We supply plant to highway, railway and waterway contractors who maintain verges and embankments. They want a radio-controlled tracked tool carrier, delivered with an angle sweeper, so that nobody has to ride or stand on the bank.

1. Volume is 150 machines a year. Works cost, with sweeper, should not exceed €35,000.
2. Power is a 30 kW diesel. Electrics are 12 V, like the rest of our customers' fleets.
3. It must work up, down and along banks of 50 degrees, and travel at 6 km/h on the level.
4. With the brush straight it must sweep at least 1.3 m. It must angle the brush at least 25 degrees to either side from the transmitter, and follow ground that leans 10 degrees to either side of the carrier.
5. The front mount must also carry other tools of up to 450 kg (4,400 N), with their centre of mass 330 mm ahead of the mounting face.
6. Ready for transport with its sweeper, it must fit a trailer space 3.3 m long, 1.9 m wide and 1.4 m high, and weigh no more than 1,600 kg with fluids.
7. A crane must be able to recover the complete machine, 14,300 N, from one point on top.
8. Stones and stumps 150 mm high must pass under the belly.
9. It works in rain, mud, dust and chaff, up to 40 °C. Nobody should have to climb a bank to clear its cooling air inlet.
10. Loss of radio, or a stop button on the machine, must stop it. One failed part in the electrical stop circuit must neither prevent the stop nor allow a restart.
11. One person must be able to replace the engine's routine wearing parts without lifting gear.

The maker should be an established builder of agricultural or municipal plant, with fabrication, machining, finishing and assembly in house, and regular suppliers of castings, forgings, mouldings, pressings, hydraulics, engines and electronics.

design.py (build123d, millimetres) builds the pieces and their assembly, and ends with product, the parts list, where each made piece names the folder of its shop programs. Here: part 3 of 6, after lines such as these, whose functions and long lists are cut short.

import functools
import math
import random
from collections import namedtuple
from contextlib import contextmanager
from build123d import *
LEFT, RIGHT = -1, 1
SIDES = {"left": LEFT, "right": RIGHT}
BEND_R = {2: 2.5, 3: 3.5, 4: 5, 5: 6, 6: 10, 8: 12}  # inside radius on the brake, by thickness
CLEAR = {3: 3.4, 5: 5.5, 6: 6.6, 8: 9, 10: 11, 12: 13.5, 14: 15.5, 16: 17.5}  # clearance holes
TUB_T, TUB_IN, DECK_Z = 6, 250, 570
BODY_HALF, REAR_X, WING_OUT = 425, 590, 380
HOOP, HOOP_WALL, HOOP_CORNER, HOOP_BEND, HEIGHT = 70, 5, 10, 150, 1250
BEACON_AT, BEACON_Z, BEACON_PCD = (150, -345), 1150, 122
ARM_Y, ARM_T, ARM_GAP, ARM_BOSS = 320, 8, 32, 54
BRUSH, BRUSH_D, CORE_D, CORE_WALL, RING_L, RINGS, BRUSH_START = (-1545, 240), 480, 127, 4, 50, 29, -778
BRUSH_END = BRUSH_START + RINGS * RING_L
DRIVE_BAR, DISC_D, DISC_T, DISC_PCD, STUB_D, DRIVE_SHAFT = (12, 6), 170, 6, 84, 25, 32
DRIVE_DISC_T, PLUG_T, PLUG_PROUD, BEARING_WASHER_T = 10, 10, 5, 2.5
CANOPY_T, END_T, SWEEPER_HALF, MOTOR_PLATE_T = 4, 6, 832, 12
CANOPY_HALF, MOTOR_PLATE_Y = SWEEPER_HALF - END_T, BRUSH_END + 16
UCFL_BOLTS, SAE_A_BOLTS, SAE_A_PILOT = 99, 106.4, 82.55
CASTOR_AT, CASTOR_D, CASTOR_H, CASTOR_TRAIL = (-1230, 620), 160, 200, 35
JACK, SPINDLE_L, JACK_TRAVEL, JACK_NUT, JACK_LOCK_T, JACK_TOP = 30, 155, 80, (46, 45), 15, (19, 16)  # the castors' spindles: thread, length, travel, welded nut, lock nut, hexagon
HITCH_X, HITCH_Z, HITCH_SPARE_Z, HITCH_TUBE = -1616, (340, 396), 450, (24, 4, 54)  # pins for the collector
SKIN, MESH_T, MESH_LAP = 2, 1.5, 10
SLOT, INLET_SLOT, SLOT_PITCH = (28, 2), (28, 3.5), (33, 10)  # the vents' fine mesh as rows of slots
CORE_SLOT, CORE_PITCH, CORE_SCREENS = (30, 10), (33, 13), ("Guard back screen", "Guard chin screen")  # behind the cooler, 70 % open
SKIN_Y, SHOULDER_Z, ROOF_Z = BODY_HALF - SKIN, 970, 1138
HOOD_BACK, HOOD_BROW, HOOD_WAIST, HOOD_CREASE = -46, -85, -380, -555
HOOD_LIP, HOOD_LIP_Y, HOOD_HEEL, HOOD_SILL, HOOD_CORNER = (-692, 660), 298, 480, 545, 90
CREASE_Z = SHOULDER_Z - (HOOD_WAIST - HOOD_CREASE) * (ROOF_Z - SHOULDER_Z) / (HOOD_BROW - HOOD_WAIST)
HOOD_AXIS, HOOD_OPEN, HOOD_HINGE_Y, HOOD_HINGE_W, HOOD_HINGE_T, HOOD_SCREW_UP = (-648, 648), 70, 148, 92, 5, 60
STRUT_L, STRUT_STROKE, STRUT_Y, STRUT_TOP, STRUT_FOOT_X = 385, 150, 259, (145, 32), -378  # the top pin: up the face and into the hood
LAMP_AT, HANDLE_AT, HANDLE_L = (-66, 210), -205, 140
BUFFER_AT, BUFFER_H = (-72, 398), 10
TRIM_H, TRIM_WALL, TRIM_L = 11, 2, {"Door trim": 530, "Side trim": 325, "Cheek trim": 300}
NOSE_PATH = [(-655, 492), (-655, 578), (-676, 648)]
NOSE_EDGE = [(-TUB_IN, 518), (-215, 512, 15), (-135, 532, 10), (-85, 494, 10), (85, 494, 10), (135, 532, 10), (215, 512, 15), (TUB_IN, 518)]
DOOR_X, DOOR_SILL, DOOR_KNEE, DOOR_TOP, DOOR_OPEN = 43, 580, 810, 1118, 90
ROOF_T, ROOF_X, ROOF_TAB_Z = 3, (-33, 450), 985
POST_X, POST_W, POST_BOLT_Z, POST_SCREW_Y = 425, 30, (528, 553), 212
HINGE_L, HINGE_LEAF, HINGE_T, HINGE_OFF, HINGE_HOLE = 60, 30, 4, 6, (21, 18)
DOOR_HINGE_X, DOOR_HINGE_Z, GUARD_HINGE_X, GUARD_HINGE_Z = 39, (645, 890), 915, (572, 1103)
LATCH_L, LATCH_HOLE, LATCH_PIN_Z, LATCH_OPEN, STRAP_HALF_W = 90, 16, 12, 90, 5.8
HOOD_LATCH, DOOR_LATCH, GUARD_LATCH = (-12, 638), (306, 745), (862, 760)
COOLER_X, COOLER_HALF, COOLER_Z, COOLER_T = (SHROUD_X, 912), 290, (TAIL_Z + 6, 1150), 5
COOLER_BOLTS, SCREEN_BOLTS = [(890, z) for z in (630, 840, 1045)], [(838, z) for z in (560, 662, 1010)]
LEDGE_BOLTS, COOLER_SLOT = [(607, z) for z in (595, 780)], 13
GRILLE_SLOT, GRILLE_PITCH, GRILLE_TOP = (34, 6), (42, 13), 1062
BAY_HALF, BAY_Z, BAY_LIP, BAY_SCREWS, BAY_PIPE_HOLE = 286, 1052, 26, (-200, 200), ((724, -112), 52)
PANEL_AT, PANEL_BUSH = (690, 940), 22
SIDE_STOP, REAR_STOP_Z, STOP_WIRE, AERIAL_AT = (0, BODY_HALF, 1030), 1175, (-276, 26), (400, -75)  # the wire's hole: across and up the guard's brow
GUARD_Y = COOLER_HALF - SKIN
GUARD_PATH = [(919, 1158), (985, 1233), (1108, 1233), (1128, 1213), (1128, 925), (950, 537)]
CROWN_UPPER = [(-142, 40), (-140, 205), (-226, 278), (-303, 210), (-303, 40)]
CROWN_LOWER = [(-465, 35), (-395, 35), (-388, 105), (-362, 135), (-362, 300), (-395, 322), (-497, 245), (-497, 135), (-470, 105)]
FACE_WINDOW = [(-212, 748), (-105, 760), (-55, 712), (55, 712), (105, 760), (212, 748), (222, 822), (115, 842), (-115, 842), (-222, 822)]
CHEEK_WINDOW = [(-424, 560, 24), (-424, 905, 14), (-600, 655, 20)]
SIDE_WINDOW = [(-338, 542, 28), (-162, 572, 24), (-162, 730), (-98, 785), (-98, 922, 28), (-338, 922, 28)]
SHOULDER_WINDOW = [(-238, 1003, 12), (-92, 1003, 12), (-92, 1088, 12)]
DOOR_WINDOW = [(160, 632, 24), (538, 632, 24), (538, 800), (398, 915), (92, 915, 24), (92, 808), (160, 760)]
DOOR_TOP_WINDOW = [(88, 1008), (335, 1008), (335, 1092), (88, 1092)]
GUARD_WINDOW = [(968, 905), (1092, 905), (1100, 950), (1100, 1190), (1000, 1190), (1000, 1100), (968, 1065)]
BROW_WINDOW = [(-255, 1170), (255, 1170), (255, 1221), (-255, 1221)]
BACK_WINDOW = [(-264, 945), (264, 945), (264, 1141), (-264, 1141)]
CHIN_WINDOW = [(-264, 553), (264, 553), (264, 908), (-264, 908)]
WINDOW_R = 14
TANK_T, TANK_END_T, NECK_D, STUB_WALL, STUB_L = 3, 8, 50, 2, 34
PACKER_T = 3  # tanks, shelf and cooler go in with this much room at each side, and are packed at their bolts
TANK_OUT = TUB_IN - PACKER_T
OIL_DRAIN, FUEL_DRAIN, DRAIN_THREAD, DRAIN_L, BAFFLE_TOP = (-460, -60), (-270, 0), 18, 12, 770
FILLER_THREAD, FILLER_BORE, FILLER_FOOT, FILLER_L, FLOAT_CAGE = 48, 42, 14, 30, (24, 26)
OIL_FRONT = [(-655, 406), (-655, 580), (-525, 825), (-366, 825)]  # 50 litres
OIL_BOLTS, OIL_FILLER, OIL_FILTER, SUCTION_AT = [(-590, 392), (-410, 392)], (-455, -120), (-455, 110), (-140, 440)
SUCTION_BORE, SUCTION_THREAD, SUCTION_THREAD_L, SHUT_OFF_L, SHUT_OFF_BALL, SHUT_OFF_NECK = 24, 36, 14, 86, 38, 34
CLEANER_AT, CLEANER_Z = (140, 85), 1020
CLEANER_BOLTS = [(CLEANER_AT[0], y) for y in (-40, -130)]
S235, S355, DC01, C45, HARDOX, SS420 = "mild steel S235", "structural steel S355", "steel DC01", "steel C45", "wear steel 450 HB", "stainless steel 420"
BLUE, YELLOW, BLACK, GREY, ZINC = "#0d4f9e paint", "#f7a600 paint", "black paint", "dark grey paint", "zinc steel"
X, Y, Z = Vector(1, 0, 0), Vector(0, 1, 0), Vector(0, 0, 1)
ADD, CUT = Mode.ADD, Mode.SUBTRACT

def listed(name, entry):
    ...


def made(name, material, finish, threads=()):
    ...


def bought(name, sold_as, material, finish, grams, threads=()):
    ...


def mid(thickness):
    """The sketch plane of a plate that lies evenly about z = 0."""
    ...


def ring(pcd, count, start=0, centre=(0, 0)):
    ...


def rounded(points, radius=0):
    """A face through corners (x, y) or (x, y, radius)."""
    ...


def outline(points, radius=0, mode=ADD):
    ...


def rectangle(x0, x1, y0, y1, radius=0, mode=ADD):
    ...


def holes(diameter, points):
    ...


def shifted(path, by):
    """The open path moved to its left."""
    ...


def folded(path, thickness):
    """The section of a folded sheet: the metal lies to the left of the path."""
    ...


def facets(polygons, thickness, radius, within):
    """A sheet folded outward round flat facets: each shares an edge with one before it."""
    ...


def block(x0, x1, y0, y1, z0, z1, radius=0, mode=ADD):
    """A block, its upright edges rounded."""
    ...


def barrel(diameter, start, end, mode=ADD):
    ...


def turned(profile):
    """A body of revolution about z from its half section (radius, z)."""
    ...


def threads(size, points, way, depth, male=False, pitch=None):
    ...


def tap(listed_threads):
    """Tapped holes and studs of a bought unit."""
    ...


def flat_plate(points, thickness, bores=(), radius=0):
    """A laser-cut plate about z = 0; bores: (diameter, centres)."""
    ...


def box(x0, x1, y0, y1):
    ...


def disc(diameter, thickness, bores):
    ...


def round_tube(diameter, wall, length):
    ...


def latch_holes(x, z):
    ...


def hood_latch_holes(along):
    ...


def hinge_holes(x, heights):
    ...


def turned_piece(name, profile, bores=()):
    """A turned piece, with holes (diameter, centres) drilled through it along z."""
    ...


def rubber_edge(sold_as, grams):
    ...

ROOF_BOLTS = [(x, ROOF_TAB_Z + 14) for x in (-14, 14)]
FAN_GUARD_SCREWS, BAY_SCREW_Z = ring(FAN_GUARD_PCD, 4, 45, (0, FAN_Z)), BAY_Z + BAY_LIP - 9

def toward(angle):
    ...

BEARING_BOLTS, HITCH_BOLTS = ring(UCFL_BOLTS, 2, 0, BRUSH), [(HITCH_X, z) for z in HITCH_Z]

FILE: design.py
@bought("Jack lock nut", "thin hexagon nut ISO 4035 M30, zinc-plated", "steel", ZINC, 130, threads(JACK, [(0, 0, 0)], Z, JACK_LOCK_T))
def make_jack_lock_nut():
    return thin_nut(JACK, JACK_NUT[0], JACK_LOCK_T)


CASTOR = "levelling swivel castor 160 x 45 with a spindle M30 x 155 and hexagon end, solid rubber wheel, 200 kg"
CASTOR_STEM = threads(JACK, [(0, 0, CASTOR_H)], Z, SPINDLE_L, male=True)

@bought("Castor head", CASTOR, "steel", ZINC, 1100, CASTOR_STEM)
def make_castor_head():
    """A turn lowers the brush by 4.8, and all 80 of travel by 110, of the bristles' 155."""
    with BuildPart() as head:
        turned([(0, CASTOR_H), (35, CASTOR_H), (35, CASTOR_H - 8), (12, CASTOR_H - 8), (12, CASTOR_H - 24.2), (22, CASTOR_H - 24.2), (22, CASTOR_H - 29), (0, CASTOR_H - 29)])
        tap(CASTOR_STEM)
        with BuildSketch(Plane.XY.offset(CASTOR_H + SPINDLE_L)):
            RegularPolygon(JACK_TOP[0] / 2, 6, major_radius=False)
        extrude(amount=JACK_TOP[1])
    return head.part


@bought("Castor fork", CASTOR, "steel", BLACK, 900)
def make_castor_fork():
    axle_z, top = CASTOR_D / 2, CASTOR_H - 8.1
    with BuildPart() as fork:
        with BuildSketch(Plane.XZ.offset(-33)):
            outline([(-30, top - 10), (CASTOR_TRAIL - 14, axle_z - 18, 14), (CASTOR_TRAIL + 20, axle_z - 18, 14), (42, top - 10)])
        extrude(amount=66)
        block(-60, 80, -28, 28, 0, top - 16, mode=CUT)
        barrel(84, (0, 0, top - 16), (0, 0, top))
        barrel(24.1, (0, 0, top - 16), (0, 0, top), CUT)
        barrel(20, (CASTOR_TRAIL, -41, axle_z), (CASTOR_TRAIL, 41, axle_z))
    return fork.part


@bought("Castor wheel", CASTOR, "rubber", "black rubber", 1500)
def make_castor_wheel():
    r = CASTOR_D / 2
    with BuildPart() as wheel:
        half = [(10.1, 27.5), (20, 27.5), (22, 10), (r - 28, 10), (r - 24, 22), (r, 22, 10)]
        turned([*half, *((p[0], -p[1], *p[2:]) for p in half[::-1])])
    return wheel.part


@made("Hitch plate", S235, ZINC)
def make_hitch_plate():
    low, high = HITCH_Z
    points = [(HITCH_X - 34, low - 14), (HITCH_X + 15, low - 14, 6), (HITCH_X + 15, high + 16, 6), (HITCH_X - 17, high + 16, 6), (HITCH_X - 17, low + 40, 4), (HITCH_X - 34, low + 40)]
    return flat_plate(points, 5, [(CLEAR[8], HITCH_BOLTS)])


@made("Hitch barrel", S235, ZINC)
def make_hitch_barrel():
    return round_tube(*HITCH_TUBE)


@made("Brush core", S235, BLACK)
def make_brush_core():
    """The plug stands out of its end, which leaves a corner for their weld under the rings."""
    return round_tube(CORE_D, CORE_WALL, BRUSH_END - BRUSH_START - PLUG_PROUD)


@made("Drive bar", S235, BLACK)
def make_drive_bar():
    with BuildPart() as bar:
        with BuildSketch():
            Rectangle(*DRIVE_BAR[::-1])
        extrude(amount=BRUSH_END - BRUSH_START - 2 * PLUG_T)
    return bar.part


DISC_SCREWS, DRIVE_HUB_FLATS, DRIVE_HUB_L, DRIVE_HUB_AT, SET_SCREW_AT, KEY = ring(DISC_PCD, 3, 90), 60, 50, 13, 32, (10, 3.3)
KEYWAY_W, KEY_TOP = KEY[0] + 0.04, DRIVE_SHAFT / 2 + KEY[1] - 0.3


@made("Drive disc", S355, BLACK)
def make_drive_disc():
    """Its hexagon rides loosely on the hub, so that core and motor may be a degree out of line."""
    with BuildPart() as plate:
        with BuildSketch(mid(DRIVE_DISC_T)):
            Circle(DISC_D / 2)
            RegularPolygon(DRIVE_HUB_FLATS / 2 + 0.3, 6, major_radius=False, rotation=30, mode=CUT)
        extrude(amount=DRIVE_DISC_T)
    return plate.part


@made("Drive hub", C45, ZINC)
def make_drive_hub():
    """For the 32 mm keyed shaft of an SAE A motor; a set screw bears on the key."""
    flat, bore, end = DRIVE_HUB_FLATS / 2, DRIVE_SHAFT / 2 + 0.02, DRIVE_HUB_L
    profile = [(bore + 0.5, 0), (flat - 2, 0), (flat + 5, 7), (flat + 5, end - 7), (flat - 2, end), (bore + 0.5, end), (bore, end - 0.5), (bore, 0.5)]
    with BuildPart() as hub:
        add(turned_piece("Drive hub", profile))
        with BuildSketch():
            RegularPolygon(flat, 6, major_radius=False, rotation=30)
        extrude(amount=end, mode=Mode.INTERSECT)
        block(0, DRIVE_SHAFT / 2 + KEY[1], -KEYWAY_W / 2, KEYWAY_W / 2, 0, end, mode=CUT)
        tap(threads(8, [(flat, 0, SET_SCREW_AT)], -X, flat - bore))
    return hub.part


@made("Core plug", S355, BLACK)
def make_core_plug():
    return disc(CORE_D - 2 * CORE_WALL - 0.3, PLUG_T, [(35.4, [(0, 0)]), (8, DISC_SCREWS)])


STUB_OUT = BRUSH_START + CANOPY_HALF - 2


@made("Stub shaft", S355, BLACK)
def make_stub_shaft():
    r = STUB_D / 2 - 0.01
    return turned_piece("Stub shaft", [(0, -18), (16.5, -18), (17.5, -17), (17.5, DISC_T + 2), (r, DISC_T + 2), (r, STUB_OUT - 1), (r - 1, STUB_OUT), (0, STUB_OUT)])


@made("End disc", S355, YELLOW)
def make_end_disc():
    """Its hole clears the stub shaft's weld."""
    return disc(DISC_D, DISC_T, [(48, [(0, 0)]), (CLEAR[8], DISC_SCREWS)])


@bought("Brush ring", "sweeper brush ring 127 x 480 x 50, polypropylene bristles", "PP", "#e9b414 plastic", 1050)
def make_brush_ring():
    rows, tufts, root, thick, chance = 4, 84, DISC_D / 2, 7.5, random.Random(1)
    with BuildPart() as wafer:
        Cylinder(root - 3, RING_L, align=(Align.CENTER, Align.CENTER, Align.MIN))
        for row in range(rows):
            points = []
            for k in range(tufts):
                angle = math.tau * (k + row * 0.38) / tufts
                lean, tip = angle + chance.uniform(-0.02, 0.02), BRUSH_D / 2 - chance.uniform(0, 14) ** 2 / 14
                points += [toward(angle - 0.03) * root, toward(lean - 0.014) * tip, toward(lean + 0.014) * tip, toward(angle + 0.03) * root]
            add(Solid.extrude(Face(Wire.make_polygon(points)).moved(Pos(0, 0, (row + 0.5) * RING_L / rows - thick / 2)), (0, 0, thick)))
        with BuildSketch():
            Circle(CORE_D / 2 + 0.8)
            bar, top = DRIVE_BAR[0] / 2 + 0.4, CORE_D / 2 + DRIVE_BAR[1] + 1
            notch = [(top - 8, -bar - 5), (top - 3, -bar), (top, -bar), (top, bar), (top - 3, bar), (top - 8, bar + 5)]  # its flared mouth passes the bars' 3 mm stitch welds
            outline([*notch, *((-x, -y) for x, y in notch)])
        extrude(amount=RING_L, mode=CUT)
    return wafer.part


BRUSH_MOTOR = "orbital hydraulic motor 250 cm3, SAE A flange, 32 mm keyed shaft, 175 bar, high-pressure shaft seal"
BRUSH_PORTS = [(42, y, -45) for y in (-18, 18)]


@bought("Brush motor case", BRUSH_MOTOR, "cast iron", BLACK, 6800)
def make_brush_motor_case():
    """The flange seats on z = 0."""
    with BuildPart() as case:
        with BuildSketch():
            outline([(-66, -14, 12), (0, -52, 44), (66, -14, 12), (66, 14, 12), (0, 52, 44), (-66, 14, 12)])
            holes(CLEAR[12], ring(SAE_A_BOLTS, 2))
        extrude(amount=-16)
        block(-42, 42, -42, 42, -132, -16, 22)
        barrel(SAE_A_PILOT, (0, 0, 0), (0, 0, 6))
        barrel(DRIVE_SHAFT + 0.1, (0, 0, -50), (0, 0, 6), CUT)
        barrel(60, (0, 0, -90), (0, 0, -50), CUT)
    return case.part


@bought("Brush motor shaft", BRUSH_MOTOR, "steel", "bright steel", 1500)
def make_brush_motor_shaft():
    with BuildPart() as shaft:
        turned([(0, -89.5), (29.5, -89.5), (29.5, -50.5), (DRIVE_SHAFT / 2, -50.5), (DRIVE_SHAFT / 2, 63), (DRIVE_SHAFT / 2 - 1, 64), (0, 64)])
        block(0, KEY_TOP, -KEY[0] / 2, KEY[0] / 2, 16, 60)
    return shaft.part


UCFL = "oval flanged bearing unit UCFL205, shaft 25, bolts 99 apart"
UCFL_A = 130  # length of the flange
UCFL_W = 68  # width of the flange
UCFL_E = 99  # bolt spacing
UCFL_HOLE = 16  # bolt hole
UCFL_G = 14  # flange thickness
UCFL_HUB = 27  # height of the housing
UCFL_I = 16  # height of the bearing's middle
UCFL_BORE = 25  # shaft diameter
UCFL_SEAT = 52  # ball seat of the insert
UCFL_B = 34.1  # inner ring's length
UCFL_SHORT = 14.3  # inner ring from the middle to its short end
UCFL_BO = 17  # insert's outer ring width
UCFL_RIM = 33.7  # inner ring's outside
UCFL_GRUB = 6  # two grub screws, 120 degrees apart
UCFL_KEY = 3  # hexagon key for them
UCFL_END = 5  # grub screws from the long end


@bought("Brush bearing housing", UCFL, "cast iron", YELLOW, 430)
def make_ucfl_housing():
    with BuildPart() as housing:
        with BuildSketch():
            Circle(UCFL_W / 2)
            with Locations((-UCFL_E / 2, 0), (UCFL_E / 2, 0)):
                Circle((UCFL_A - UCFL_E) / 2)
            make_hull()
        extrude(amount=UCFL_G)
        fillet(housing.edges().group_by(Axis.Z)[-1], 1.5)
        with Locations((0, 0, UCFL_G)):
            Cone(UCFL_W / 2 - 2, 0.46 * UCFL_W, UCFL_HUB - UCFL_G, align=(Align.CENTER, Align.CENTER, Align.MIN))
        with Locations(Pos(0, 0, (UCFL_G + UCFL_HUB) / 2 + 1) * Rot(0, 0, -50) * Rot(0, 90, 0)):  # the grease nipple
            Cylinder(3.5, UCFL_W / 2 + 4, align=(Align.CENTER, Align.CENTER, Align.MIN))
            Cylinder(2.2, UCFL_W / 2 + 8, align=(Align.CENTER, Align.CENTER, Align.MIN))
        with Locations((0, 0, UCFL_I)):
            Sphere(UCFL_SEAT / 2 + 0.05, mode=Mode.SUBTRACT)  # the insert swivels in this seat
        with Locations((0, 0, UCFL_I / 2)):
            Box(UCFL_SEAT + 0.1, UCFL_BO + 0.6, UCFL_I, mode=Mode.SUBTRACT)  # the insert goes in here, turned on edge
        Cylinder(0.43 * UCFL_W, 0.7 * UCFL_G, mode=Mode.SUBTRACT)  # the back is hollow
        with Locations((-UCFL_E / 2, 0), (UCFL_E / 2, 0)):
            Cylinder(UCFL_HOLE / 2, 3 * UCFL_G, mode=Mode.SUBTRACT)
    return housing.part


@bought("Brush bearing outer ring", UCFL, "bearing steel 100Cr6 with rubber seals", "bright steel", 105)
def make_ucfl_outer_ring():
    with BuildPart() as ring:
        Sphere(UCFL_SEAT / 2)
        Cylinder(UCFL_SEAT, UCFL_BO, mode=Mode.INTERSECT)
        Cylinder(UCFL_RIM / 2 + 0.05, UCFL_BO, mode=Mode.SUBTRACT)
        with Locations((0, 0, -UCFL_BO / 2), (0, 0, UCFL_BO / 2)):
            Cylinder(0.2 * UCFL_RIM + 0.3 * UCFL_SEAT, 2.4, mode=Mode.SUBTRACT)  # the seals lie a little deep
    return Pos(0, 0, UCFL_I) * ring.part


@bought("Brush bearing inner ring", UCFL, "bearing steel 100Cr6", "bright steel", 86)
def make_ucfl_inner_ring():
    with BuildPart() as ring:
        Cylinder(UCFL_RIM / 2, UCFL_B, align=(Align.CENTER, Align.CENTER, Align.MIN))
        chamfer(ring.edges().filter_by(GeomType.CIRCLE), 0.6)
        Cylinder(UCFL_BORE / 2, 3 * UCFL_B, mode=Mode.SUBTRACT)
        for turn in (-100, 20):
            side = Pos(0, 0, UCFL_B - UCFL_END) * Rot(0, 0, turn) * Pos(UCFL_RIM / 2, 0, 0) * Rot(0, 90, 0)
            with Locations(side):
                Cylinder(UCFL_GRUB / 2, 1.6, mode=Mode.SUBTRACT)  # a grub screw, just under the surface
            with BuildSketch(Plane(side)):
                RegularPolygon(UCFL_KEY / math.sqrt(3), 6)
            extrude(amount=-3, mode=Mode.SUBTRACT)
    return Pos(0, 0, UCFL_I - UCFL_SHORT) * ring.part


# ---------------------------------------------------------------- covers; the right side is drawn, the left is its mirror image


def facet(a, b, c):
    """The plane through three points of the skin, facing out, with its x level."""
    normal = (Vector(b) - Vector(a)).cross(Vector(c) - Vector(a)).normalized()
    normal *= math.copysign(1, normal.dot(Vector(a) - Vector(100, 0, 800)))
    return Plane(a, x_dir=Z.cross(normal), z_dir=normal)


def cheek_y(x):
    return SKIN_Y + (x - HOOD_WAIST) * (SKIN_Y - HOOD_LIP_Y) / (HOOD_WAIST - HOOD_LIP[0])


def shoulder(x, z):
    return (x, SKIN_Y - (z - SHOULDER_Z), z)


def flipped(points):
    return [(x, -y, z) for x, y, z in points]


BROW, WAIST, HEEL = shoulder(HOOD_BROW, ROOF_Z), shoulder(HOOD_WAIST, SHOULDER_Z), (HOOD_WAIST, SKIN_Y, HOOD_HEEL)
CREASE, LIP = (HOOD_CREASE, cheek_y(HOOD_CREASE), CREASE_Z), (HOOD_LIP[0], HOOD_LIP_Y, HOOD_LIP[1])
CROWN, FACE, CHEEK = facet(BROW, WAIST, CREASE), facet(CREASE, LIP, *flipped([LIP])), facet(WAIST, HEEL, LIP)
FLANK, SHOULDER = Plane((0, SKIN_Y, 0), x_dir=-X, z_dir=Y), facet(BROW, WAIST, shoulder(0, ROOF_Z))
GUARD_FLANK = Plane((0, GUARD_Y, 0), x_dir=-X, z_dir=Y)
GUARD_FACETS = [Plane((a[0], 0, a[1]), x_dir=Y, z_dir=Vector(b[0] - a[0], 0, b[1] - a[1]).cross(Y)) for a, b in zip(GUARD_PATH, GUARD_PATH[1:])]
WINDOWS = {  # the facet, the axis along which the corners are given, and the corners
    "Upper crown screen": (CROWN, Z, CROWN_UPPER), "Lower crown screen": (CROWN, Z, CROWN_LOWER), "Face screen": (FACE, X, FACE_WINDOW),
    "Cheek screen": (CHEEK, Y, CHEEK_WINDOW), "Side screen": (FLANK, Y, SIDE_WINDOW), "Shoulder screen": (SHOULDER, Y, SHOULDER_WINDOW),
    "Door screen": (FLANK, Y, DOOR_WINDOW), "Door top screen": (SHOULDER, Y, DOOR_TOP_WINDOW), "Guard side screen": (GUARD_FLANK, Y, GUARD_WINDOW),
    "Guard brow screen": (GUARD_FACETS[0], X, BROW_WINDOW), "Guard back screen": (GUARD_FACETS[3], X, BACK_WINDOW), "Guard chin screen": (GUARD_FACETS[4], X, CHIN_WINDOW)}


def window(name):
    """The window's facet and its corners in that facet."""
    plane, along, corners = WINDOWS[name]
    points = [Vector(0, u, v) if along == X else Vector(u, 0, v) if along == Y else Vector(u, v, 0) for u, v, *_ in corners]
    points = [plane.to_local_coords(p + along * ((plane.origin - p).dot(plane.z_dir) / along.dot(plane.z_dir))) for p in points]
    return plane, [(p.X, p.Y, c[2] if len(c) > 2 else WINDOW_R) for p, c in zip(points, corners)]


def cut_window(name, sides=(RIGHT,)):
    plane, corners = window(name)
    opening = Solid.extrude(plane.offset(-1) * rounded(corners), plane.z_dir * (SKIN + 2))
    add([opening if side == RIGHT else opening.mirror(Plane.XZ) for side in sides], mode=CUT)


def edges_of(polygon):
    return zip(polygon, [*polygon[1:], polygon[0]])


def inside(polygon, x, y):
    return sum(x < a[0] + (y - a[1]) * (b[0] - a[0]) / (b[1] - a[1]) for a, b in edges_of(polygon) if (a[1] <= y) != (b[1] <= y)) % 2 == 1


def slot_rows(places, y, step):
    """Neighbouring slots of one line as (place of the first, y, count)."""
    rows = []
    for before, place in zip([-math.inf, *places], places):
        if place - before > 1.5 * step:
            rows.append([place, y, 0])
        rows[-1][2] += 1
    return rows


def screen_layout(name):
    """A screen's outline, anticlockwise, its slot, and its rows of slots."""
    field = [corner[:2] for corner in window(name)[1]]
    if sum(a[0] * b[1] - b[0] * a[1] for a, b in edges_of(field)) < 0:
        field.reverse()
    edge, blank = shifted([field[-1], *field, field[0]], -MESH_LAP)[1:-1], []
    for k, (corner, out) in enumerate(zip(field, edge)):  # sharp tips are cropped
        if math.dist(corner, out) > 1.6 * MESH_LAP:
            blank += [tuple(Vector(*out) + (Vector(*p) - Vector(*out)).normalized() * math.dist(corner, out))[:2] for p in (edge[k - 1], edge[(k + 1) % len(edge)])]
        else:
            blank.append(out)
    (long, wide), (step, rise) = (CORE_SLOT, CORE_PITCH) if name in CORE_SCREENS else (SLOT, SLOT_PITCH)
    (left, low), (right, high) = map(min, zip(*field)), map(max, zip(*field))
    rows = []
    for k in range(int((high - low) / rise)):
        y, line = low + (k + 0.5) * rise, [(left + right) / 2 + step * (n + k % 2 / 2) for n in range(-9, 10)]
        rows += slot_rows([x for x in line if all(inside(field, x + dx, y + dy) for dx in (4 - long / 2, 0, long / 2 - 4) for dy in (-wide / 2, wide / 2))], y, step)
    return blank, (long, wide), step, rows


def slot_wires(rows, size, step):
    return [Wire.make_polygon([(*p, 0) for p in box(x + k * step - size[0] / 2, x + k * step + size[0] / 2, y - size[1] / 2, y + size[1] / 2)]) for x, y, count in rows for k in range(count)]


def screen(name):
    blank, slot, step, rows = screen_layout(name)
    sheet = Face(rounded(blank).outer_wire(), slot_wires(rows, slot, step))
    with BuildPart() as mesh:
        extrude(mid(MESH_T) * sheet, amount=MESH_T, dir=Z, clean=False)
    return mesh.part


@made("Upper crown screen", DC01, BLUE)
def make_upper_crown_screen():
    return screen("Upper crown screen")


@made("Lower crown screen", DC01, BLUE)
def make_lower_crown_screen():
    return screen("Lower crown screen")


@made("Face screen", DC01, BLUE)
def make_face_screen():
    return screen("Face screen")


@made("Cheek screen", DC01, BLUE)
def make_cheek_screen():
    return screen("Cheek screen")


@made("Side screen", DC01, BLUE)
def make_side_screen():
    return screen("Side screen")


@made("Shoulder screen", DC01, BLUE)
def make_shoulder_screen():
    return screen("Shoulder screen")


@made("Door screen", DC01, BLUE)
def make_door_screen():
    return screen("Door screen")


@made("Door top screen", DC01, BLUE)
def make_door_top_screen():
    return screen("Door top screen")


@made("Guard side screen", DC01, BLUE)
def make_guard_side_screen():
    return screen("Guard side screen")


@made("Guard brow screen", DC01, BLUE)
def make_guard_brow_screen():
    return screen("Guard brow screen")


@made("Guard back screen", DC01, BLUE)
def make_guard_back_screen():
    return screen("Guard back screen")


@made("Guard chin screen", DC01, BLUE)
def make_guard_chin_screen():
    return screen("Guard chin screen")


def mirrored(part):
    with BuildPart() as other:
        add(part.mirror(Plane.XZ))
    return other.part


def pierce(diameter, points, way):
    """Holes through a cover's sheet."""
    add([Solid.make_cylinder(diameter / 2, 8, Plane(Vector(p) - way * 4, z_dir=way)) for p in points], mode=CUT)


UP_CROWN, UP_FACE = CROWN.y_dir, FACE.y_dir
HANDLE_SEAT = Vector(HANDLE_AT, 0, SHOULDER_Z + (HANDLE_AT - HOOD_WAIST) * UP_CROWN.Z / UP_CROWN.X)
HANDLE_SCREWS = [HANDLE_SEAT + UP_CROWN * (way * HANDLE_L / 2) for way in (-1, 1)]
HOOD_SCREW_Y = [side * HOOD_HINGE_Y + dy for side in SIDES.values() for dy in (-28, 28)]
HOOD_SCREWS = [Vector(HOOD_LIP[0], y, HOOD_LIP[1]) + UP_FACE * HOOD_SCREW_UP for y in HOOD_SCREW_Y]
LAMP_WIRE_Y, GROMMET_HOLE = LAMP_AT[1] - 45, 12


@made("Hood crown", S235, YELLOW)
def make_hood_crown():
    right = [BROW, WAIST, CREASE]
    with BuildPart() as crown:
        facets([[*right, *flipped(right)[::-1]], [BROW, shoulder(HOOD_BACK, ROOF_Z), *flipped([shoulder(HOOD_BACK, ROOF_Z), BROW])]], SKIN, BEND_R[SKIN], (0, 0, 800))
        for side in SIDES.values():  # the front corners follow the face's rolled corners
            add(crown_corner(side), mode=CUT)
        cut_window("Upper crown screen", SIDES.values())
        cut_window("Lower crown screen", SIDES.values())
        pierce(CLEAR[6], HANDLE_SCREWS, CROWN.z_dir)
        for diameter, y in ((CLEAR[8], LAMP_AT[1]), (GROMMET_HOLE, LAMP_WIRE_Y)):
            pierce(diameter, [(LAMP_AT[0], side * y, ROOF_Z) for side in SIDES.values()], Z)
    return crown.part


def crown_corner(side):
    """What the rolled corner takes off the crown's tip."""
    a, b, corner = FACE.z_dir, CHEEK.z_dir, Vector(CREASE)
    axis, centre = a.cross(b), corner - (a + b) * (HOOD_CORNER / (1 + a.dot(b)))
    rim = [centre + (a * (1 - k / 8) + b * (k / 8)).normalized() * HOOD_CORNER for k in range(9)]
    rim = [p + axis * ((corner - p).dot(CROWN.z_dir) / axis.dot(CROWN.z_dir)) - CROWN.z_dir for p in rim]
    tip = corner - CROWN.z_dir
    far = [tip + (tip - rim[4]) * 3 + (p - rim[4]) for p in (rim[-1], rim[0])]
    cut = Solid.extrude(Face(Wire([Edge.make_spline(rim), *Wire.make_polygon([rim[-1], *far, rim[0]], close=False).edges()])), CROWN.z_dir * (SKIN + 2))
    return cut if side == RIGHT else cut.mirror(Plane.XZ)


@made("Hood face", S235, YELLOW)
def make_hood_face():
    cheek = [CREASE, WAIST, HEEL, LIP]
    with BuildPart() as face:
        facets([[CREASE, LIP, *flipped([LIP, CREASE])], cheek, flipped(cheek)], SKIN, HOOD_CORNER, (0, 0, 800))
        cut_window("Face screen")
        cut_window("Cheek screen", SIDES.values())
        pierce(CLEAR[8], HOOD_SCREWS, FACE.z_dir)
    return face.part


@made("Right hood side", S235, YELLOW)
def make_right_hood_side():
    back = shoulder(HOOD_BACK, SHOULDER_Z)
    with BuildPart() as panel:
        facets([[WAIST, HEEL, (HOOD_BACK, SKIN_Y, HOOD_SILL), back], [WAIST, back, shoulder(HOOD_BACK, ROOF_Z), BROW]], SKIN, BEND_R[SKIN], (0, 0, 800))
        cut_window("Side screen")
        cut_window("Shoulder screen")
        pierce(5.2, [(x, SKIN_Y, z) for x, z in hood_latch_holes(LATCH_L)], Y)
    return panel.part


@made("Left hood side", S235, YELLOW)
def make_left_hood_side():
    return mirrored(make_right_hood_side())


@made("Hood rest", S235, YELLOW)
def make_hood_rest():
    return flat_plate([(-20, 0), (-20, -38, 8), (20, -38, 8), (20, 0)], CANOPY_T)


HINGE_SEAT = Plane((HOOD_LIP[0], 0, HOOD_LIP[1]), x_dir=UP_FACE, z_dir=-FACE.z_dir)  # x up the face, z into the hood
HINGE_PIN = HINGE_SEAT.to_local_coords(Vector(HOOD_AXIS[0], 0, HOOD_AXIS[1]))
HINGE_NUTS = [(HOOD_SCREW_UP, y - HOOD_HINGE_Y) for y in HOOD_SCREW_Y[2:]]


@made("Hood hinge", S235, BLACK)
def make_hood_hinge():
    half, deep, (x0, x1) = HOOD_HINGE_W / 2, HINGE_PIN.Z + 14, (0, HOOD_SCREW_UP + 14)
    with BuildPart() as hinge:
        with BuildSketch(Plane.YZ.offset(x0)):
            folded([(-half, deep), (-half, 0), (half, 0), (half, deep)], HOOD_HINGE_T)
        extrude(amount=x1 - x0)
        with BuildSketch(Plane.XZ):
            outline([(x1, 24), (x1, deep), (HINGE_PIN.X + 14, deep)])
            with Locations((HINGE_PIN.X, HINGE_PIN.Z)):
                Circle(6.15)
        extrude(amount=half, both=True, mode=CUT)
        for x, y in HINGE_NUTS:
            barrel(CLEAR[8], (x, y, 0), (x, y, HOOD_HINGE_T), CUT)
    return hinge.part


@made("Hinge lug", S355, BLUE)
def make_hinge_lug():
    (x0, z0), (x1, z1), (x, z) = *OIL_FRONT[1:3], HOOD_AXIS
    foot = [(x0 + (x1 - x0) * f, z0 + (z1 - z0) * f) for f in (0.12, 0.36)]
    return flat_plate([*foot, (x - 8, z + 18, 14), (x - 19, z - 4, 14)], ARM_T, [(12.3, [HOOD_AXIS])])


def in_hood(up, deep):
    """A point in side view, up the face from its lip and into the hood."""
    point = HINGE_SEAT.from_local_coords((up, 0, deep))
    return point.X, point.Z


def strut_foot():
    """It lies so that the gas spring is fully out when the hood is open."""
    top = Vector(*HOOD_AXIS) + (Vector(*in_hood(*STRUT_TOP)) - Vector(*HOOD_AXIS)).rotate(Axis.Z, HOOD_OPEN)
    return STRUT_FOOT_X, top.Y - math.sqrt(STRUT_L ** 2 - (STRUT_FOOT_X - top.X) ** 2)


@made("Strut lug", S355, YELLOW)
def make_strut_lug():
    up, deep = STRUT_TOP
    return flat_plate([in_hood(up - 13, 0), (*in_hood(up - 13, deep + 12), 10), (*in_hood(up + 14, deep + 12), 10), in_hood(up + 88, 8), in_hood(up + 88, 0)], ARM_T, [(6, [in_hood(up, deep)])])


@made("Strut pad", S355, BLUE)
def make_strut_pad():
    """It keeps the screw's thread out of the oil."""
    return flat_plate(box(-12, 12, -20, 20), STRUT_Y - TANK_OUT, [(6, [(0, 0)])], 4)


GAS_SPRING = "gas spring with eyes 8/18, stroke 150, length 385, 80 N, end stop rated 2.5 kN"
STRUT_GLAND = 200


def strut_eye(x, way):
    barrel(16, (x, 0, -5), (x, 0, 5))
    block(*sorted((x, x + way * 21)), -6, 6, -5, 5)
    barrel(8.1, (x, 0, -5), (x, 0, 5), CUT)


@bought("Strut tube", GAS_SPRING, "steel", BLACK, 133)
def make_strut_tube():
    with BuildPart() as tube:
        barrel(18, (20, 0, 0), (STRUT_GLAND + 12, 0, 0))
        barrel(15, (26, 0, 0), (STRUT_GLAND, 0, 0), CUT)
        barrel(8.1, (STRUT_GLAND, 0, 0), (STRUT_GLAND + 12, 0, 0), CUT)
        strut_eye(0, 1)
    return tube.part


@bought("Strut rod", GAS_SPRING, "steel, hard chromed", "chrome", 95)
def make_strut_rod():
    """Drawn fully out."""
    with BuildPart() as rod:
        barrel(14.9, (STRUT_GLAND - 8, 0, 0), (STRUT_GLAND, 0, 0))
        barrel(8, (STRUT_GLAND, 0, 0), (STRUT_L - 20, 0, 0))
        strut_eye(STRUT_L, -1)
    return rod.part


@made("Nose plate", S235, YELLOW)
def make_nose_plate():
    ear = HOOD_HINGE_W / 2 - HOOD_HINGE_T / 2
    lean = Vector(NOSE_PATH[2][0] - NOSE_PATH[1][0], 0, NOSE_PATH[2][1] - NOSE_PATH[1][1])
    with BuildPart() as plate:
        with BuildSketch(Plane.XZ.offset(-TUB_IN)):
            folded(NOSE_PATH, TANK_T)
        extrude(amount=2 * TUB_IN)
        with BuildSketch(Plane.YZ.offset(NOSE_PATH[0][0])):
            outline([(-TUB_IN - 5, 480), (-TUB_IN - 5, NOSE_EDGE[0][1]), *NOSE_EDGE, (TUB_IN + 5, NOSE_EDGE[0][1]), (TUB_IN + 5, 480)])
        extrude(amount=-TANK_T, mode=CUT)
        with BuildSketch(Plane((NOSE_PATH[2][0], 0, NOSE_PATH[2][1]), x_dir=lean, z_dir=lean.cross(Y))):
            with Locations(*[(0, side * HOOD_HINGE_Y + dy) for side in SIDES.values() for dy in (-ear, ear)]):
                SlotOverall(108, 20)  # the hinges' ears swing through these
        extrude(amount=TANK_T + 1, both=True, mode=CUT)
    return plate.part


@made("Right door", S235, YELLOW)
def make_right_door():
    back = REAR_X - SKIN
    edge, top = [(back, SKIN_Y, DOOR_SILL), (back, SKIN_Y, DOOR_KNEE)], [shoulder(400, SHOULDER_Z), shoulder(DOOR_X, SHOULDER_Z)]
    with BuildPart() as door:
        facets([[(DOOR_X, SKIN_Y, DOOR_SILL), *edge, *top], [*top, shoulder(DOOR_X, DOOR_TOP), shoulder(432, DOOR_TOP), shoulder(382, 1062)],
                [*edge, (back, WING_OUT, DOOR_KNEE), (back, WING_OUT, DOOR_SILL)]], SKIN, BEND_R[SKIN], (0, 0, 800))
        cut_window("Door screen")
        cut_window("Door top screen")
        pierce(6.2, [(x, SKIN_Y, z) for x, z in hinge_holes(DOOR_HINGE_X + HINGE_HOLE[0], DOOR_HINGE_Z)], Y)
        pierce(5.2, [(back, y, z) for y, z in latch_holes(DOOR_LATCH[0] + LATCH_L, DOOR_LATCH[1])], X)
    return door.part


@made("Left door", S235, YELLOW)
def make_left_door():
    return mirrored(make_right_door())


ROOF_UNDER = ROOF_Z - (ROOF_T - SKIN)
POST_SCREWS = [(POST_X, side * POST_SCREW_Y, ROOF_UNDER + ROOF_T) for side in SIDES.values()]


@made("Cover post", S235, BLUE)
def make_cover_post():
    """It carries the back of the engine cover."""
    with BuildPart() as post:
        with BuildSketch(Plane.YZ.offset(-POST_W / 2)):
            folded([(TUB_IN, POST_BOLT_Z[0] - 14), (TUB_IN, ROOF_UNDER), (POST_SCREW_Y - 14, ROOF_UNDER)], TUB_T)
        extrude(amount=POST_W)
        tap([*threads(6, [(0, TUB_IN, z) for z in POST_BOLT_Z], -Y, TUB_T), *threads(6, [(0, POST_SCREW_Y, ROOF_UNDER)], -Z, TUB_T)])
    return post.part


@made("Engine cover", S235, YELLOW)
def make_engine_cover():
    """The roof between the doors; two tongues run down under the hoop to its legs."""
    (front, back), drop, tab_y = ROOF_X, ROOF_T - SKIN, BODY_HALF - HOOP - ROOF_T
    slope = lambda x, z: (x, SKIN_Y - (z - SHOULDER_Z) - drop, z - drop)
    ridge, knee = [slope(front, ROOF_Z), slope(back, ROOF_Z)], SHOULDER_Z + SKIN_Y - drop - tab_y
    knees = [slope(-front, knee), slope(front, knee)]
    lip = [*ridge, slope(back - 12, DOOR_TOP + 3), slope(-front, DOOR_TOP + 3), *knees]
    tab = [*knees, (front, tab_y, ROOF_TAB_Z), (-front, tab_y, ROOF_TAB_Z)]
    with BuildPart() as cover:
        facets([[*ridge, *flipped(ridge)[::-1]], lip, flipped(lip), tab, flipped(tab)], ROOF_T, BEND_R[ROOF_T], (0, 0, 800))
        pierce(CLEAR[5], [(x, side * tab_y, z) for x, z in ROOF_BOLTS for side in SIDES.values()], Y)
        pierce(CLEAR[6], POST_SCREWS, Z)
        pierce(CLEAR[8], [(x, y, ROOF_Z) for x, y in CLEANER_BOLTS], Z)
        pierce(64, [(*CLEANER_AT, ROOF_Z)], Z)
        pierce(PANEL_BUSH + 0.5, [(*AERIAL_AT, ROOF_Z)], Z)
    return cover.part


GRILLE_X, GRILLE_KNEE, GRILLE_LEAN, GRILLE_FLANGE = (REAR_X + 4, 848), 975, 70, (96, 30)
GRILLE_SLOPE = Vector(80, 0, GRILLE_TOP - 14 - GRILLE_KNEE)
BAY_SLOPE = Plane((GRILLE_X[0], 0, GRILLE_KNEE), x_dir=GRILLE_SLOPE, z_dir=GRILLE_SLOPE.cross(Y)).offset(8)  # the underside of the grilles' front flanges
BAY_NUTS = [BAY_SLOPE.from_local_coords((GRILLE_FLANGE[0] / 2, side * (COOLER_HALF - 17), 0)) for side in SIDES.values()]


def grille_rows(side):
    """Upright slots as (z of the first, x, count), clear of the screws, and on the right of the panel."""
    rows, (long, wide), (step, across) = [], GRILLE_SLOT, GRILLE_PITCH
    solid = [*((bolt, 10) for bolt in LEDGE_BOLTS), *([(PANEL_AT, 62)] if side == RIGHT else [])]
    for k in range(16):
        x = GRILLE_X[0] + 18 + k * across
        top = min(GRILLE_TOP - 12, GRILLE_KNEE + (x - GRILLE_X[0]) * 0.9 - 14)
        zs = [z for z in (COOLER_Z[0] + 35 + n * step for n in range(13)) if z + long / 2 < top]
        free = [z for z in zs if not any(abs(x - cx) < size and abs(z - cz) < size + long / 2 for (cx, cz), size in solid)]
        rows += slot_rows(free, x, step)
    return rows


def grille(side):
    (front, back), low, y = GRILLE_X, COOLER_Z[0] + 2, COOLER_HALF
    fold = [(front + GRILLE_SLOPE.X, y, GRILLE_TOP), (COOLER_X[0] - 4, y, GRILLE_TOP)]
    (long, wide), sloped = GRILLE_FLANGE, lambda along, across, up=0: tuple(BAY_SLOPE.from_local_coords((along, across, up)))
    ledge = [sloped(long, y), sloped(0, y)]
    with BuildPart() as panel:
        facets([[(front, y, low), (back, y, low), (back, y, GRILLE_TOP - 30), (COOLER_X[0] - 4, y, GRILLE_TOP - 14), *fold[::-1], (fold[0][0], y, GRILLE_TOP - 14), sloped(long, y, -8), *ledge, (front, y, GRILLE_KNEE)],
                [*fold, *((x, y - GRILLE_LEAN, z + 20) for x, _, z in fold[::-1])], [*ledge, sloped(0, y - wide), sloped(long, y - wide)]], SKIN, BEND_R[SKIN], (800, 0, 800))
        pierce(CLEAR[8], BAY_NUTS[1:], BAY_SLOPE.z_dir)
        add([Solid.extrude(Plane((0, y - 1, 0), x_dir=Z, z_dir=Y) * Face(slot), Y * 4) for slot in slot_wires(grille_rows(side), GRILLE_SLOT, GRILLE_PITCH[0])], mode=CUT)
        pierce(CLEAR[5], [(x, y, z) for x, z in SCREEN_BOLTS + LEDGE_BOLTS], Y)
        if side == RIGHT:
            pierce(CLEAR[6], [(PANEL_AT[0] + x, y, PANEL_AT[1] + z) for x, z in PANEL_FEET], Y)
            pierce(22.5, [(PANEL_AT[0], y, PANEL_AT[1])], Y)
    return panel.part if side == RIGHT else mirrored(panel.part)


PANEL_FEET = [(-40, 0), (40, 0)]


@made("Left grille", DC01, BLUE)
def make_left_grille():
    return grille(LEFT)


@made("Right grille", DC01, BLUE)
def make_right_grille():
    return grille(RIGHT)

@made("Bay screen", DC01, BLUE)
def make_bay_screen():
    """It closes the bay between the grilles, over the fan and its belt."""
    start, (hole_x, hole_y), (step, rise) = BAY_SLOPE.offset(-SKIN).origin, BAY_PIPE_HOLE[0], SLOT_PITCH
    knee = start + BAY_SLOPE.x_dir * ((BAY_Z - start.Z) / BAY_SLOPE.x_dir.Z)
    fields = [(BAY_SLOPE.offset(-SKIN), (knee - start).length), (Plane(knee), COOLER_X[0] - knee.X)]
    with BuildPart() as mesh:
        with BuildSketch(Plane.XZ.offset(-BAY_HALF)):
            folded([(start.X, start.Z), (knee.X, BAY_Z), (COOLER_X[0], BAY_Z), (COOLER_X[0], BAY_Z + BAY_LIP)], SKIN)
        extrude(amount=2 * BAY_HALF)
        slots = []
        for field, long in fields:
            seats = [field.location * Pos(15 + k * rise, n * step, -1) for k in range(int((long - 30) / rise) + 1) for n in range(-7, 8)]
            slots += [Solid.extrude(Face.make_rect(*INLET_SLOT[::-1]), Z * 4).moved(seat) for seat in seats if abs(seat.position.X - hole_x) > 34 or abs(seat.position.Y - hole_y) > 46]
        add(slots, mode=CUT)
        pierce(BAY_PIPE_HOLE[1], [(hole_x, hole_y, BAY_Z)], Z)
        pierce(CLEAR[8], BAY_NUTS, BAY_SLOPE.z_dir)
        pierce(CLEAR[5], [(COOLER_X[0], y, BAY_SCREW_Z) for y in BAY_SCREWS], X)
    return mesh.part


REAR_STOP = Vector(GUARD_PATH[3][0] + SKIN, 0, REAR_STOP_Z)
STOP_GROMMET = GUARD_FACETS[0].from_local_coords((STOP_WIRE[0], 0, SKIN)) + Vector(GUARD_PATH[1][0] - GUARD_PATH[0][0], 0, GUARD_PATH[1][1] - GUARD_PATH[0][1]).normalized() * STOP_WIRE[1]


@made("Guard shell", S235, YELLOW)
def make_guard_shell():
    with BuildPart() as shell:
        with BuildSketch(Plane.XZ.offset(-GUARD_Y)):
            folded(GUARD_PATH, SKIN)
        extrude(amount=2 * GUARD_Y)
        for name in ("Guard brow screen", "Guard back screen", "Guard chin screen"):
            cut_window(name)
        pierce(PANEL_BUSH + 0.5, [REAR_STOP], X)
        pierce(GROMMET_HOLE, [STOP_GROMMET], GUARD_FACETS[0].z_dir)
    return shell.part


def guard_side(front, bores):
    edge = shifted(GUARD_PATH, SKIN)
    with BuildPart() as plate:
        with BuildSketch(mid(SKIN)):
            outline([(front, GUARD_PATH[0][1] - 12), edge[0], *((*p, BEND_R[SKIN] + SKIN) for p in edge[1:-1]), edge[-1], (front, edge[-1][1])])
            outline(GUARD_WINDOW, WINDOW_R, CUT)
            holes(*bores)
        extrude(amount=SKIN)
    return plate.part


@made("Guard hinge side", S235, YELLOW)
def make_guard_hinge_side():
    return guard_side(GUARD_PATH[0][0], (6.2, hinge_holes(GUARD_HINGE_X + HINGE_HOLE[0], GUARD_HINGE_Z)))


@made("Guard latch side", S235, YELLOW)
def make_guard_latch_side():
    """Its front edge shuts on the cooler frame."""
    return guard_side(COOLER_X[1], (5.2, latch_holes(GUARD_LATCH[0] + LATCH_L, GUARD_LATCH[1])))


HINGE = "stainless hinge 60 x 60 x 4 with a 90 degree stop"


def hinge_leaf(way, knuckles):
    """The pin is the z axis; the leaves' backs lie on y = HINGE_OFF."""
    half = HINGE_L / 2
    block(*sorted((way * (HINGE_OFF + 0.3), way * HINGE_LEAF)), HINGE_OFF - HINGE_T, HINGE_OFF, -half, half)
    for z0, z1 in knuckles:
        barrel(2 * HINGE_OFF - 0.4, (0, 0, z0), (0, 0, z1))
        block(*sorted((0, way * 8)), HINGE_OFF - HINGE_T, HINGE_OFF - 1, z0, z1)
    for z in (-HINGE_HOLE[1], HINGE_HOLE[1]):
        barrel(CLEAR[5] if way < 0 else 6.2, (way * HINGE_HOLE[0], 0, z), (way * HINGE_HOLE[0], HINGE_OFF, z), CUT)


@bought("Hinge fixed leaf", HINGE, "stainless steel 304", "bright steel", 75)
def make_hinge_fixed_leaf():
    with BuildPart() as leaf:
        hinge_leaf(-1, [(-30, -15), (15, 30)])
        barrel(6, (0, 0, -30), (0, 0, 30))
        for z in (-30, 24):
            block(-4, HINGE_OFF - HINGE_T, -10, 0, z, z + 6)
    return leaf.part


@bought("Hinge moving leaf", HINGE, "stainless steel 304", "bright steel", 60)
def make_hinge_moving_leaf():
    with BuildPart() as leaf:
        hinge_leaf(1, [(-14.8, 14.8)])
        barrel(6.1, (0, 0, -15), (0, 0, 15), CUT)
    return leaf.part


LATCH = "rubber draw latch with T handle, anchor and keeper, that pulls with 180 N when stretched to 90 mm"


def latch_foot(x, hole):
    block(x - 10, x + 10, -LATCH_HOLE - 7, LATCH_HOLE + 7, 0, 2, 4)
    for y in (-LATCH_HOLE, LATCH_HOLE):
        barrel(hole, (x, y, 0), (x, y, 2), CUT)


@bought("Latch anchor", LATCH, "steel", "blackened steel", 25)
def make_latch_anchor():
    with BuildPart() as anchor:
        latch_foot(0, CLEAR[5])
        block(-10, 7, -8, 8, 2, LATCH_PIN_Z + 12)
        block(-4, 7, -6, 6, 2, LATCH_PIN_Z + 12, mode=CUT)
        block(-10, 7, -6, 6, 2, LATCH_PIN_Z + 8, mode=CUT)
        barrel(5, (0, -8, LATCH_PIN_Z), (0, 8, LATCH_PIN_Z))
    return anchor.part


@bought("Latch strap", LATCH, "rubber", "black rubber", 30)
def make_latch_strap():
    z = LATCH_PIN_Z
    with BuildPart() as strap:
        barrel(14, (0, -STRAP_HALF_W, z), (0, STRAP_HALF_W, z))
        block(0, LATCH_L + 26, -STRAP_HALF_W, STRAP_HALF_W, z - 4, z + 4)
        barrel(19, (LATCH_L + 1.7, 0, z), (LATCH_L + 13, 0, z))
        barrel(14, (LATCH_L + 26, -26, z), (LATCH_L + 26, 26, z))
        barrel(5.1, (0, -6, z), (0, 6, z), CUT)
    return strap.part


@bought("Latch keeper", "keeper for a rubber draw latch", "steel", "blackened steel", 15)
def make_latch_keeper():
    with BuildPart() as keeper:
        latch_foot(LATCH_L, 5.2)
        block(LATCH_L - 2, LATCH_L + 2, -10, 10, 2, LATCH_PIN_Z + 9)
        block(LATCH_L - 2, LATCH_L + 2, -STRAP_HALF_W - 0.1, STRAP_HALF_W + 0.1, LATCH_PIN_Z - 4, LATCH_PIN_Z + 9, mode=CUT)
    return keeper.part


BUFFER_STUD = threads(6, [(0, 0, 0)], -Z, 10, male=True)


@bought("Hood buffer", "rubber buffer 20 x 10 with M6 stud", "rubber", "black rubber", 9, BUFFER_STUD)
def make_hood_buffer():
    with BuildPart() as buffer:
        barrel(20, (0, 0, 0), (0, 0, BUFFER_H))
        tap(BUFFER_STUD)
    return buffer.part


def edge_trim(name):
    """It lies along x, and the sheet's edge seats on z = 0."""
    half, jaw, top = SKIN / 2 + TRIM_WALL, SKIN / 2 - 0.1, TRIM_H - TRIM_WALL
    with BuildPart() as trim:
        with BuildSketch(Plane.YZ):
            outline([(-half, top, 1), (-half, -TRIM_WALL, 2.5), (half, -TRIM_WALL, 2.5), (half, top, 1), (jaw, top), (jaw, 0), (-jaw, 0), (-jaw, top)])
        extrude(amount=TRIM_L[name])
    return trim.part


def trim_strip(name):
    return listed(name, rubber_edge(f"self-gripping rubber edge trim for 2 mm sheet, {TRIM_L[name]} long", round(TRIM_L[name] * 0.07)))


@trim_strip("Door trim")
def make_door_trim():
    return edge_trim("Door trim")


@trim_strip("Side trim")
def make_side_trim():
    return edge_trim("Side trim")


@trim_strip("Cheek trim")
def make_cheek_trim():
    return edge_trim("Cheek trim")


HANDLE_THREADS = threads(6, [(x, 0, 0) for x in (-HANDLE_L / 2, HANDLE_L / 2)], Z, 14)


@bought("Hood handle", "bow handle 140, tapped M6", "PA6-GF30", "black plastic", 70, HANDLE_THREADS)
def make_hood_handle():
    half = HANDLE_L / 2
    with BuildPart() as handle:
        with BuildSketch(Plane.XZ.offset(-11)):
            outline([(-half - 11, 0), (-half + 11, 0), (-half + 13, 32, 10), (half - 13, 32, 10), (half - 11, 0), (half + 11, 0), (half + 7, 46, 22), (-half - 7, 46, 22)])
        extrude(amount=22)
        tap(HANDLE_THREADS)
    return handle.part


LAMP, LAMP_Z, LAMP_FRONT = "oval LED work lamp 12 V 24 W with M8 stud", 66, -46
LAMP_STUD = threads(8, [(0, 0, 0)], -Z, 16, male=True)


@bought("Lamp housing", LAMP, "aluminium A380", BLACK, 520, LAMP_STUD)
def make_lamp_housing():
    with BuildPart() as housing:
        for x, wide, high in ((LAMP_FRONT, 72, 41), (LAMP_FRONT + 22, 72, 41), (16, 52, 28)):
            with BuildSketch(Plane.YZ.offset(x).shift_origin((x, 0, LAMP_Z))):
                Ellipse(wide, high)
        loft(ruled=True)
        with BuildSketch(Plane.YZ.offset(LAMP_FRONT).shift_origin((LAMP_FRONT, 0, LAMP_Z))):
            Ellipse(63, 33)
        extrude(amount=5, mode=CUT)
        block(-13, 13, -18, 18, 0, LAMP_Z - 20, 5)
        tap(LAMP_STUD)
    return housing.part


@bought("Lamp lens", LAMP, "PC", "white plastic", 60)
def make_lamp_lens():
    with BuildPart() as lens:
        with BuildSketch(Plane.YZ.offset(LAMP_FRONT + 5).shift_origin((LAMP_FRONT + 5, 0, LAMP_Z))):
            Ellipse(62.8, 32.8)
        extrude(amount=-6)
        for y, z in [(-46, 0), (46, 0), *((y, z) for y in (-25, 0, 25) for z in (-13, 13))]:
            barrel(20, (LAMP_FRONT - 1, y, LAMP_Z + z), (LAMP_FRONT + 2, y, LAMP_Z + z), CUT)
    return lens.part


BEACON = "amber LED beacon 12 V 10 W, three-bolt base"


@bought("Beacon base", BEACON, "ABS", "black plastic", 260)
def make_beacon_base():
    with BuildPart() as base:
        turned([(0, 0), (68, 0), (68, 6), (52, 28), (52, 32), (46.1, 32), (46.1, 29), (48.1, 29), (48.1, 26), (0, 26)])
        for x, y in ring(BEACON_PCD, 3):
            barrel(CLEAR[5], (x, y, 0), (x, y, 6), CUT)
            barrel(16, (x, y, 6), (x, y, 32), CUT)
    return base.part


@bought("Beacon lens", BEACON, "PC", "#d9541e plastic", 140)
def make_beacon_lens():
    with BuildPart() as lens:
        turned([(42, 26), (48, 26), (48, 29), (46, 29), (46, 70, 5), (0, 70), (0, 67), (42, 67, 2)])
        for x, y in ring(96, 20):
            barrel(7, (x, y, 36), (x, y, 70), CUT)
    return lens.part


# ---------------------------------------------------------------- tanks, power pack and electrics

TANK_HALF = TANK_OUT - TANK_END_T
OIL_BACK = [(OIL_FRONT[-1][0], OIL_FRONT[-1][1] - TANK_T), (OIL_FRONT[-1][0], OIL_FRONT[0][1]), (OIL_FRONT[0][0] + TANK_T, OIL_FRONT[0][1])]


def tank_sheet(path, bores):
    """The path is the tank's outside, clockwise; bores: (diameter, centre, direction)."""
    with BuildPart() as sheet:
        with BuildSketch(Plane.XZ.offset(-TANK_HALF)):
            folded(path[::-1], TANK_T)
        extrude(amount=2 * TANK_HALF)
        for diameter, centre, way in bores:
            pierce(diameter, [centre], way)
    return sheet.part


@made("Oil tank front", S235, BLUE)
def make_oil_tank_front():
    top = OIL_FRONT[-1][1]
    return tank_sheet(OIL_FRONT, [(FILLER_BORE, (*OIL_FILLER, top), Z), (72, (*OIL_FILTER, top), Z)])


@made("Oil tank back", S235, BLUE)
def make_oil_tank_back():
    return tank_sheet(OIL_BACK, [(SUCTION_BORE, (OIL_BACK[0][0], *SUCTION_AT), X), (DRAIN_THREAD, (*OIL_DRAIN, OIL_BACK[1][1]), Z)])


@made("Oil baffle", S235, BLUE)
def make_oil_baffle():
    """It ties front, floor and back together, and parts the return from the suction; the oil passes under its corners."""
    (front, _), knee, brow, _ = shifted(OIL_FRONT, -TANK_T)
    back, low, top = OIL_BACK[1][0] - TANK_T, OIL_BACK[1][1] + TANK_T, BAFFLE_TOP
    slope = (knee[0] + (brow[0] - knee[0]) * (top - knee[1]) / (brow[1] - knee[1]), top)
    return flat_plate([(front, low + 80), (front + 80, low), (back - 25, low), (back, low + 25), (back, top), slope, (*knee, BEND_R[TANK_T])], TANK_T)


@bought("Drain boss", "weld-on socket M18 x 1.5, 30 across, 12 long", "steel", BLACK, 45, threads(DRAIN_THREAD, [(0, 0, 0)], Z, DRAIN_L))
def make_drain_boss():
    return round_tube(30, 15 - DRAIN_THREAD / 2, DRAIN_L)


PLUG_THREAD = threads(DRAIN_THREAD, [(0, 0, 0)], -Z, 10, male=True)


@bought("Drain plug", "taper screw plug DIN 906 M18 x 1.5, hexagon socket 8", "steel", ZINC, 17, PLUG_THREAD)
def make_drain_plug():
    """Its taper isn't drawn."""
    with BuildPart() as plug:
        tap(PLUG_THREAD)
        with BuildSketch():
            RegularPolygon(4, 6, major_radius=False)
        extrude(amount=-5, mode=CUT)
    return plug.part


@made("Packer", DC01, ZINC)
def make_packer():
    """It is dropped over its bolt, and picked from 1 to 5 thick to fill the gap."""
    slot = CLEAR[8] / 2
    return flat_plate([(-15, -14, 2), (-slot, -14, 1), (-slot, slot, slot), (slot, slot, slot), (slot, -14, 1), (15, -14, 2), (15, 26, 4), (-15, 26, 4)], PACKER_T)


FILTER_FEET, FILTER_FLANGE_T = [(0, -52), (0, 52)], 10


@made("Filter flange", S355, BLUE)
def make_filter_flange():
    return flat_plate(box(-48, 48, -68, 68), FILTER_FLANGE_T, [(72, [(0, 0)]), (8, FILTER_FEET)], 30)


@made("Oil tank end", S235, BLUE)
def make_oil_tank_end():
    r, (back, low), (front, _), (rear, _) = BEND_R[TANK_T] + TANK_T, OIL_BACK[1], *OIL_BOLTS
    points = [OIL_FRONT[0], (*OIL_FRONT[1], r), (*OIL_FRONT[2], r), OIL_FRONT[3], (back, low, r), (rear + 18, low), (rear + 18, low - 32, 8), (front - 14, low - 32, 8), (front - 26, low)]
    return flat_plate(points, TANK_END_T, [(8, OIL_BOLTS)])


FILLER_STUD = threads(FILLER_THREAD, [(0, 0, FILLER_FOOT)], Z, FILLER_L - FILLER_FOOT, male=True)


@bought("Filler neck", "weld-on filler neck M48 x 2", "steel", BLACK, 110, FILLER_STUD)
def make_filler_neck():
    with BuildPart() as neck:
        barrel(NECK_D, (0, 0, 0), (0, 0, FILLER_FOOT))
        tap(FILLER_STUD)
        barrel(FILLER_BORE, (0, 0, 0), (0, 0, FILLER_L), CUT)
    return neck.part


def cone_seat(tube, bore, end):
    """The bore of a screw coupling up to z = end, with its 24 degree cone and the seat for a tube of that size."""
    return Solid.revolve(Plane.XZ * rounded([(0, 0), (bore / 2, 0), (bore / 2, end - 7), (tube / 2, end - 7), (tube / 2, end - 5.4), (tube / 2 + 1.15, end), (0, end)]), 360, Axis.Z)


STUB_THREAD = threads(SUCTION_THREAD, [(0, 0, STUB_L)], -Z, SUCTION_THREAD_L, male=True)


@bought("Suction stub", "weld-on screw coupling ISO 8434-1 28L, M36 x 2 with 24 degree cone", "steel", BLUE, 170, STUB_THREAD)
def make_suction_stub():
    with BuildPart() as stub:
        barrel(SUCTION_THREAD + 4, (0, 0, 0), (0, 0, STUB_L - SUCTION_THREAD_L - 4))
        barrel(SUCTION_THREAD - 3, (0, 0, 0), (0, 0, STUB_L))
        tap(STUB_THREAD)
        add(cone_seat(28, SUCTION_BORE, STUB_L), mode=CUT)
    return stub.part


SHUT_OFF = "ball valve DN 25 for hydraulic oil, with a swivel nut and a screw end 28L (M36 x 2), NBR seals, lever with 90 degree stop"
SHUT_OFF_THREADS = threads(SUCTION_THREAD, [(0, 0, 0)], X, SUCTION_THREAD_L)
SHUT_OFF_AT, BALL_AT = Vector(OIL_BACK[0][0] + STUB_L - SUCTION_THREAD_L, *SUCTION_AT), Vector(SHUT_OFF_L / 2, 0, 0)


@bought("Suction valve", SHUT_OFF, "steel", ZINC, 620, SHUT_OFF_THREADS)
def make_suction_valve():
    """It keeps the oil in the tank while a hose or the pump is off; its lever is wired open."""
    x, end = BALL_AT.X, SHUT_OFF_L - SUCTION_THREAD_L
    with BuildPart() as valve:
        with BuildSketch(Plane.YZ):
            RegularPolygon(20.5, 6, major_radius=False)
        extrude(amount=end - 4)
        barrel(52, (x - 22, 0, 0), (x + 22, 0, 0))
        barrel(SUCTION_THREAD - 3, (x, 0, 0), (end, 0, 0))
        barrel(34, BALL_AT, BALL_AT + Z * SHUT_OFF_NECK)
        block(x - 16, x - 10, -3, 3, SHUT_OFF_NECK, SHUT_OFF_NECK + 6)
        barrel(SUCTION_THREAD, (end, 0, 0), (SHUT_OFF_L, 0, 0))  # the hose's nut screws on here
        tap(SHUT_OFF_THREADS)
        add(cone_seat(28, SUCTION_BORE, SHUT_OFF_L).moved(Rot(0, 90, 0)), mode=CUT)
        with Locations(BALL_AT):
            Sphere(SHUT_OFF_BALL / 2 + 0.03, mode=CUT)
        barrel(12.06, BALL_AT, BALL_AT + Z * SHUT_OFF_NECK, CUT)
    return valve.part


@bought("Suction lever", SHUT_OFF, "stainless steel 304", "red paint", 190)
def make_suction_lever():
    """With its stem and ball, about the ball's middle."""
    with BuildPart() as lever:
        Sphere(SHUT_OFF_BALL / 2)
        barrel(12, (0, 0, 0), (0, 0, SHUT_OFF_NECK + 8))
        with BuildSketch(Plane.XY.offset(SHUT_OFF_NECK + 1)):
            Circle(17)
            rectangle(-20, 3, -20, 3, mode=CUT)
            Circle(9)
            outline([(4, -8), (80, -8, 6), (80, 8, 6), (4, 8)])
        extrude(amount=4)
        barrel(SUCTION_BORE, (-SHUT_OFF_BALL, 0, 0), (SHUT_OFF_BALL, 0, 0), CUT)
    return lever.part
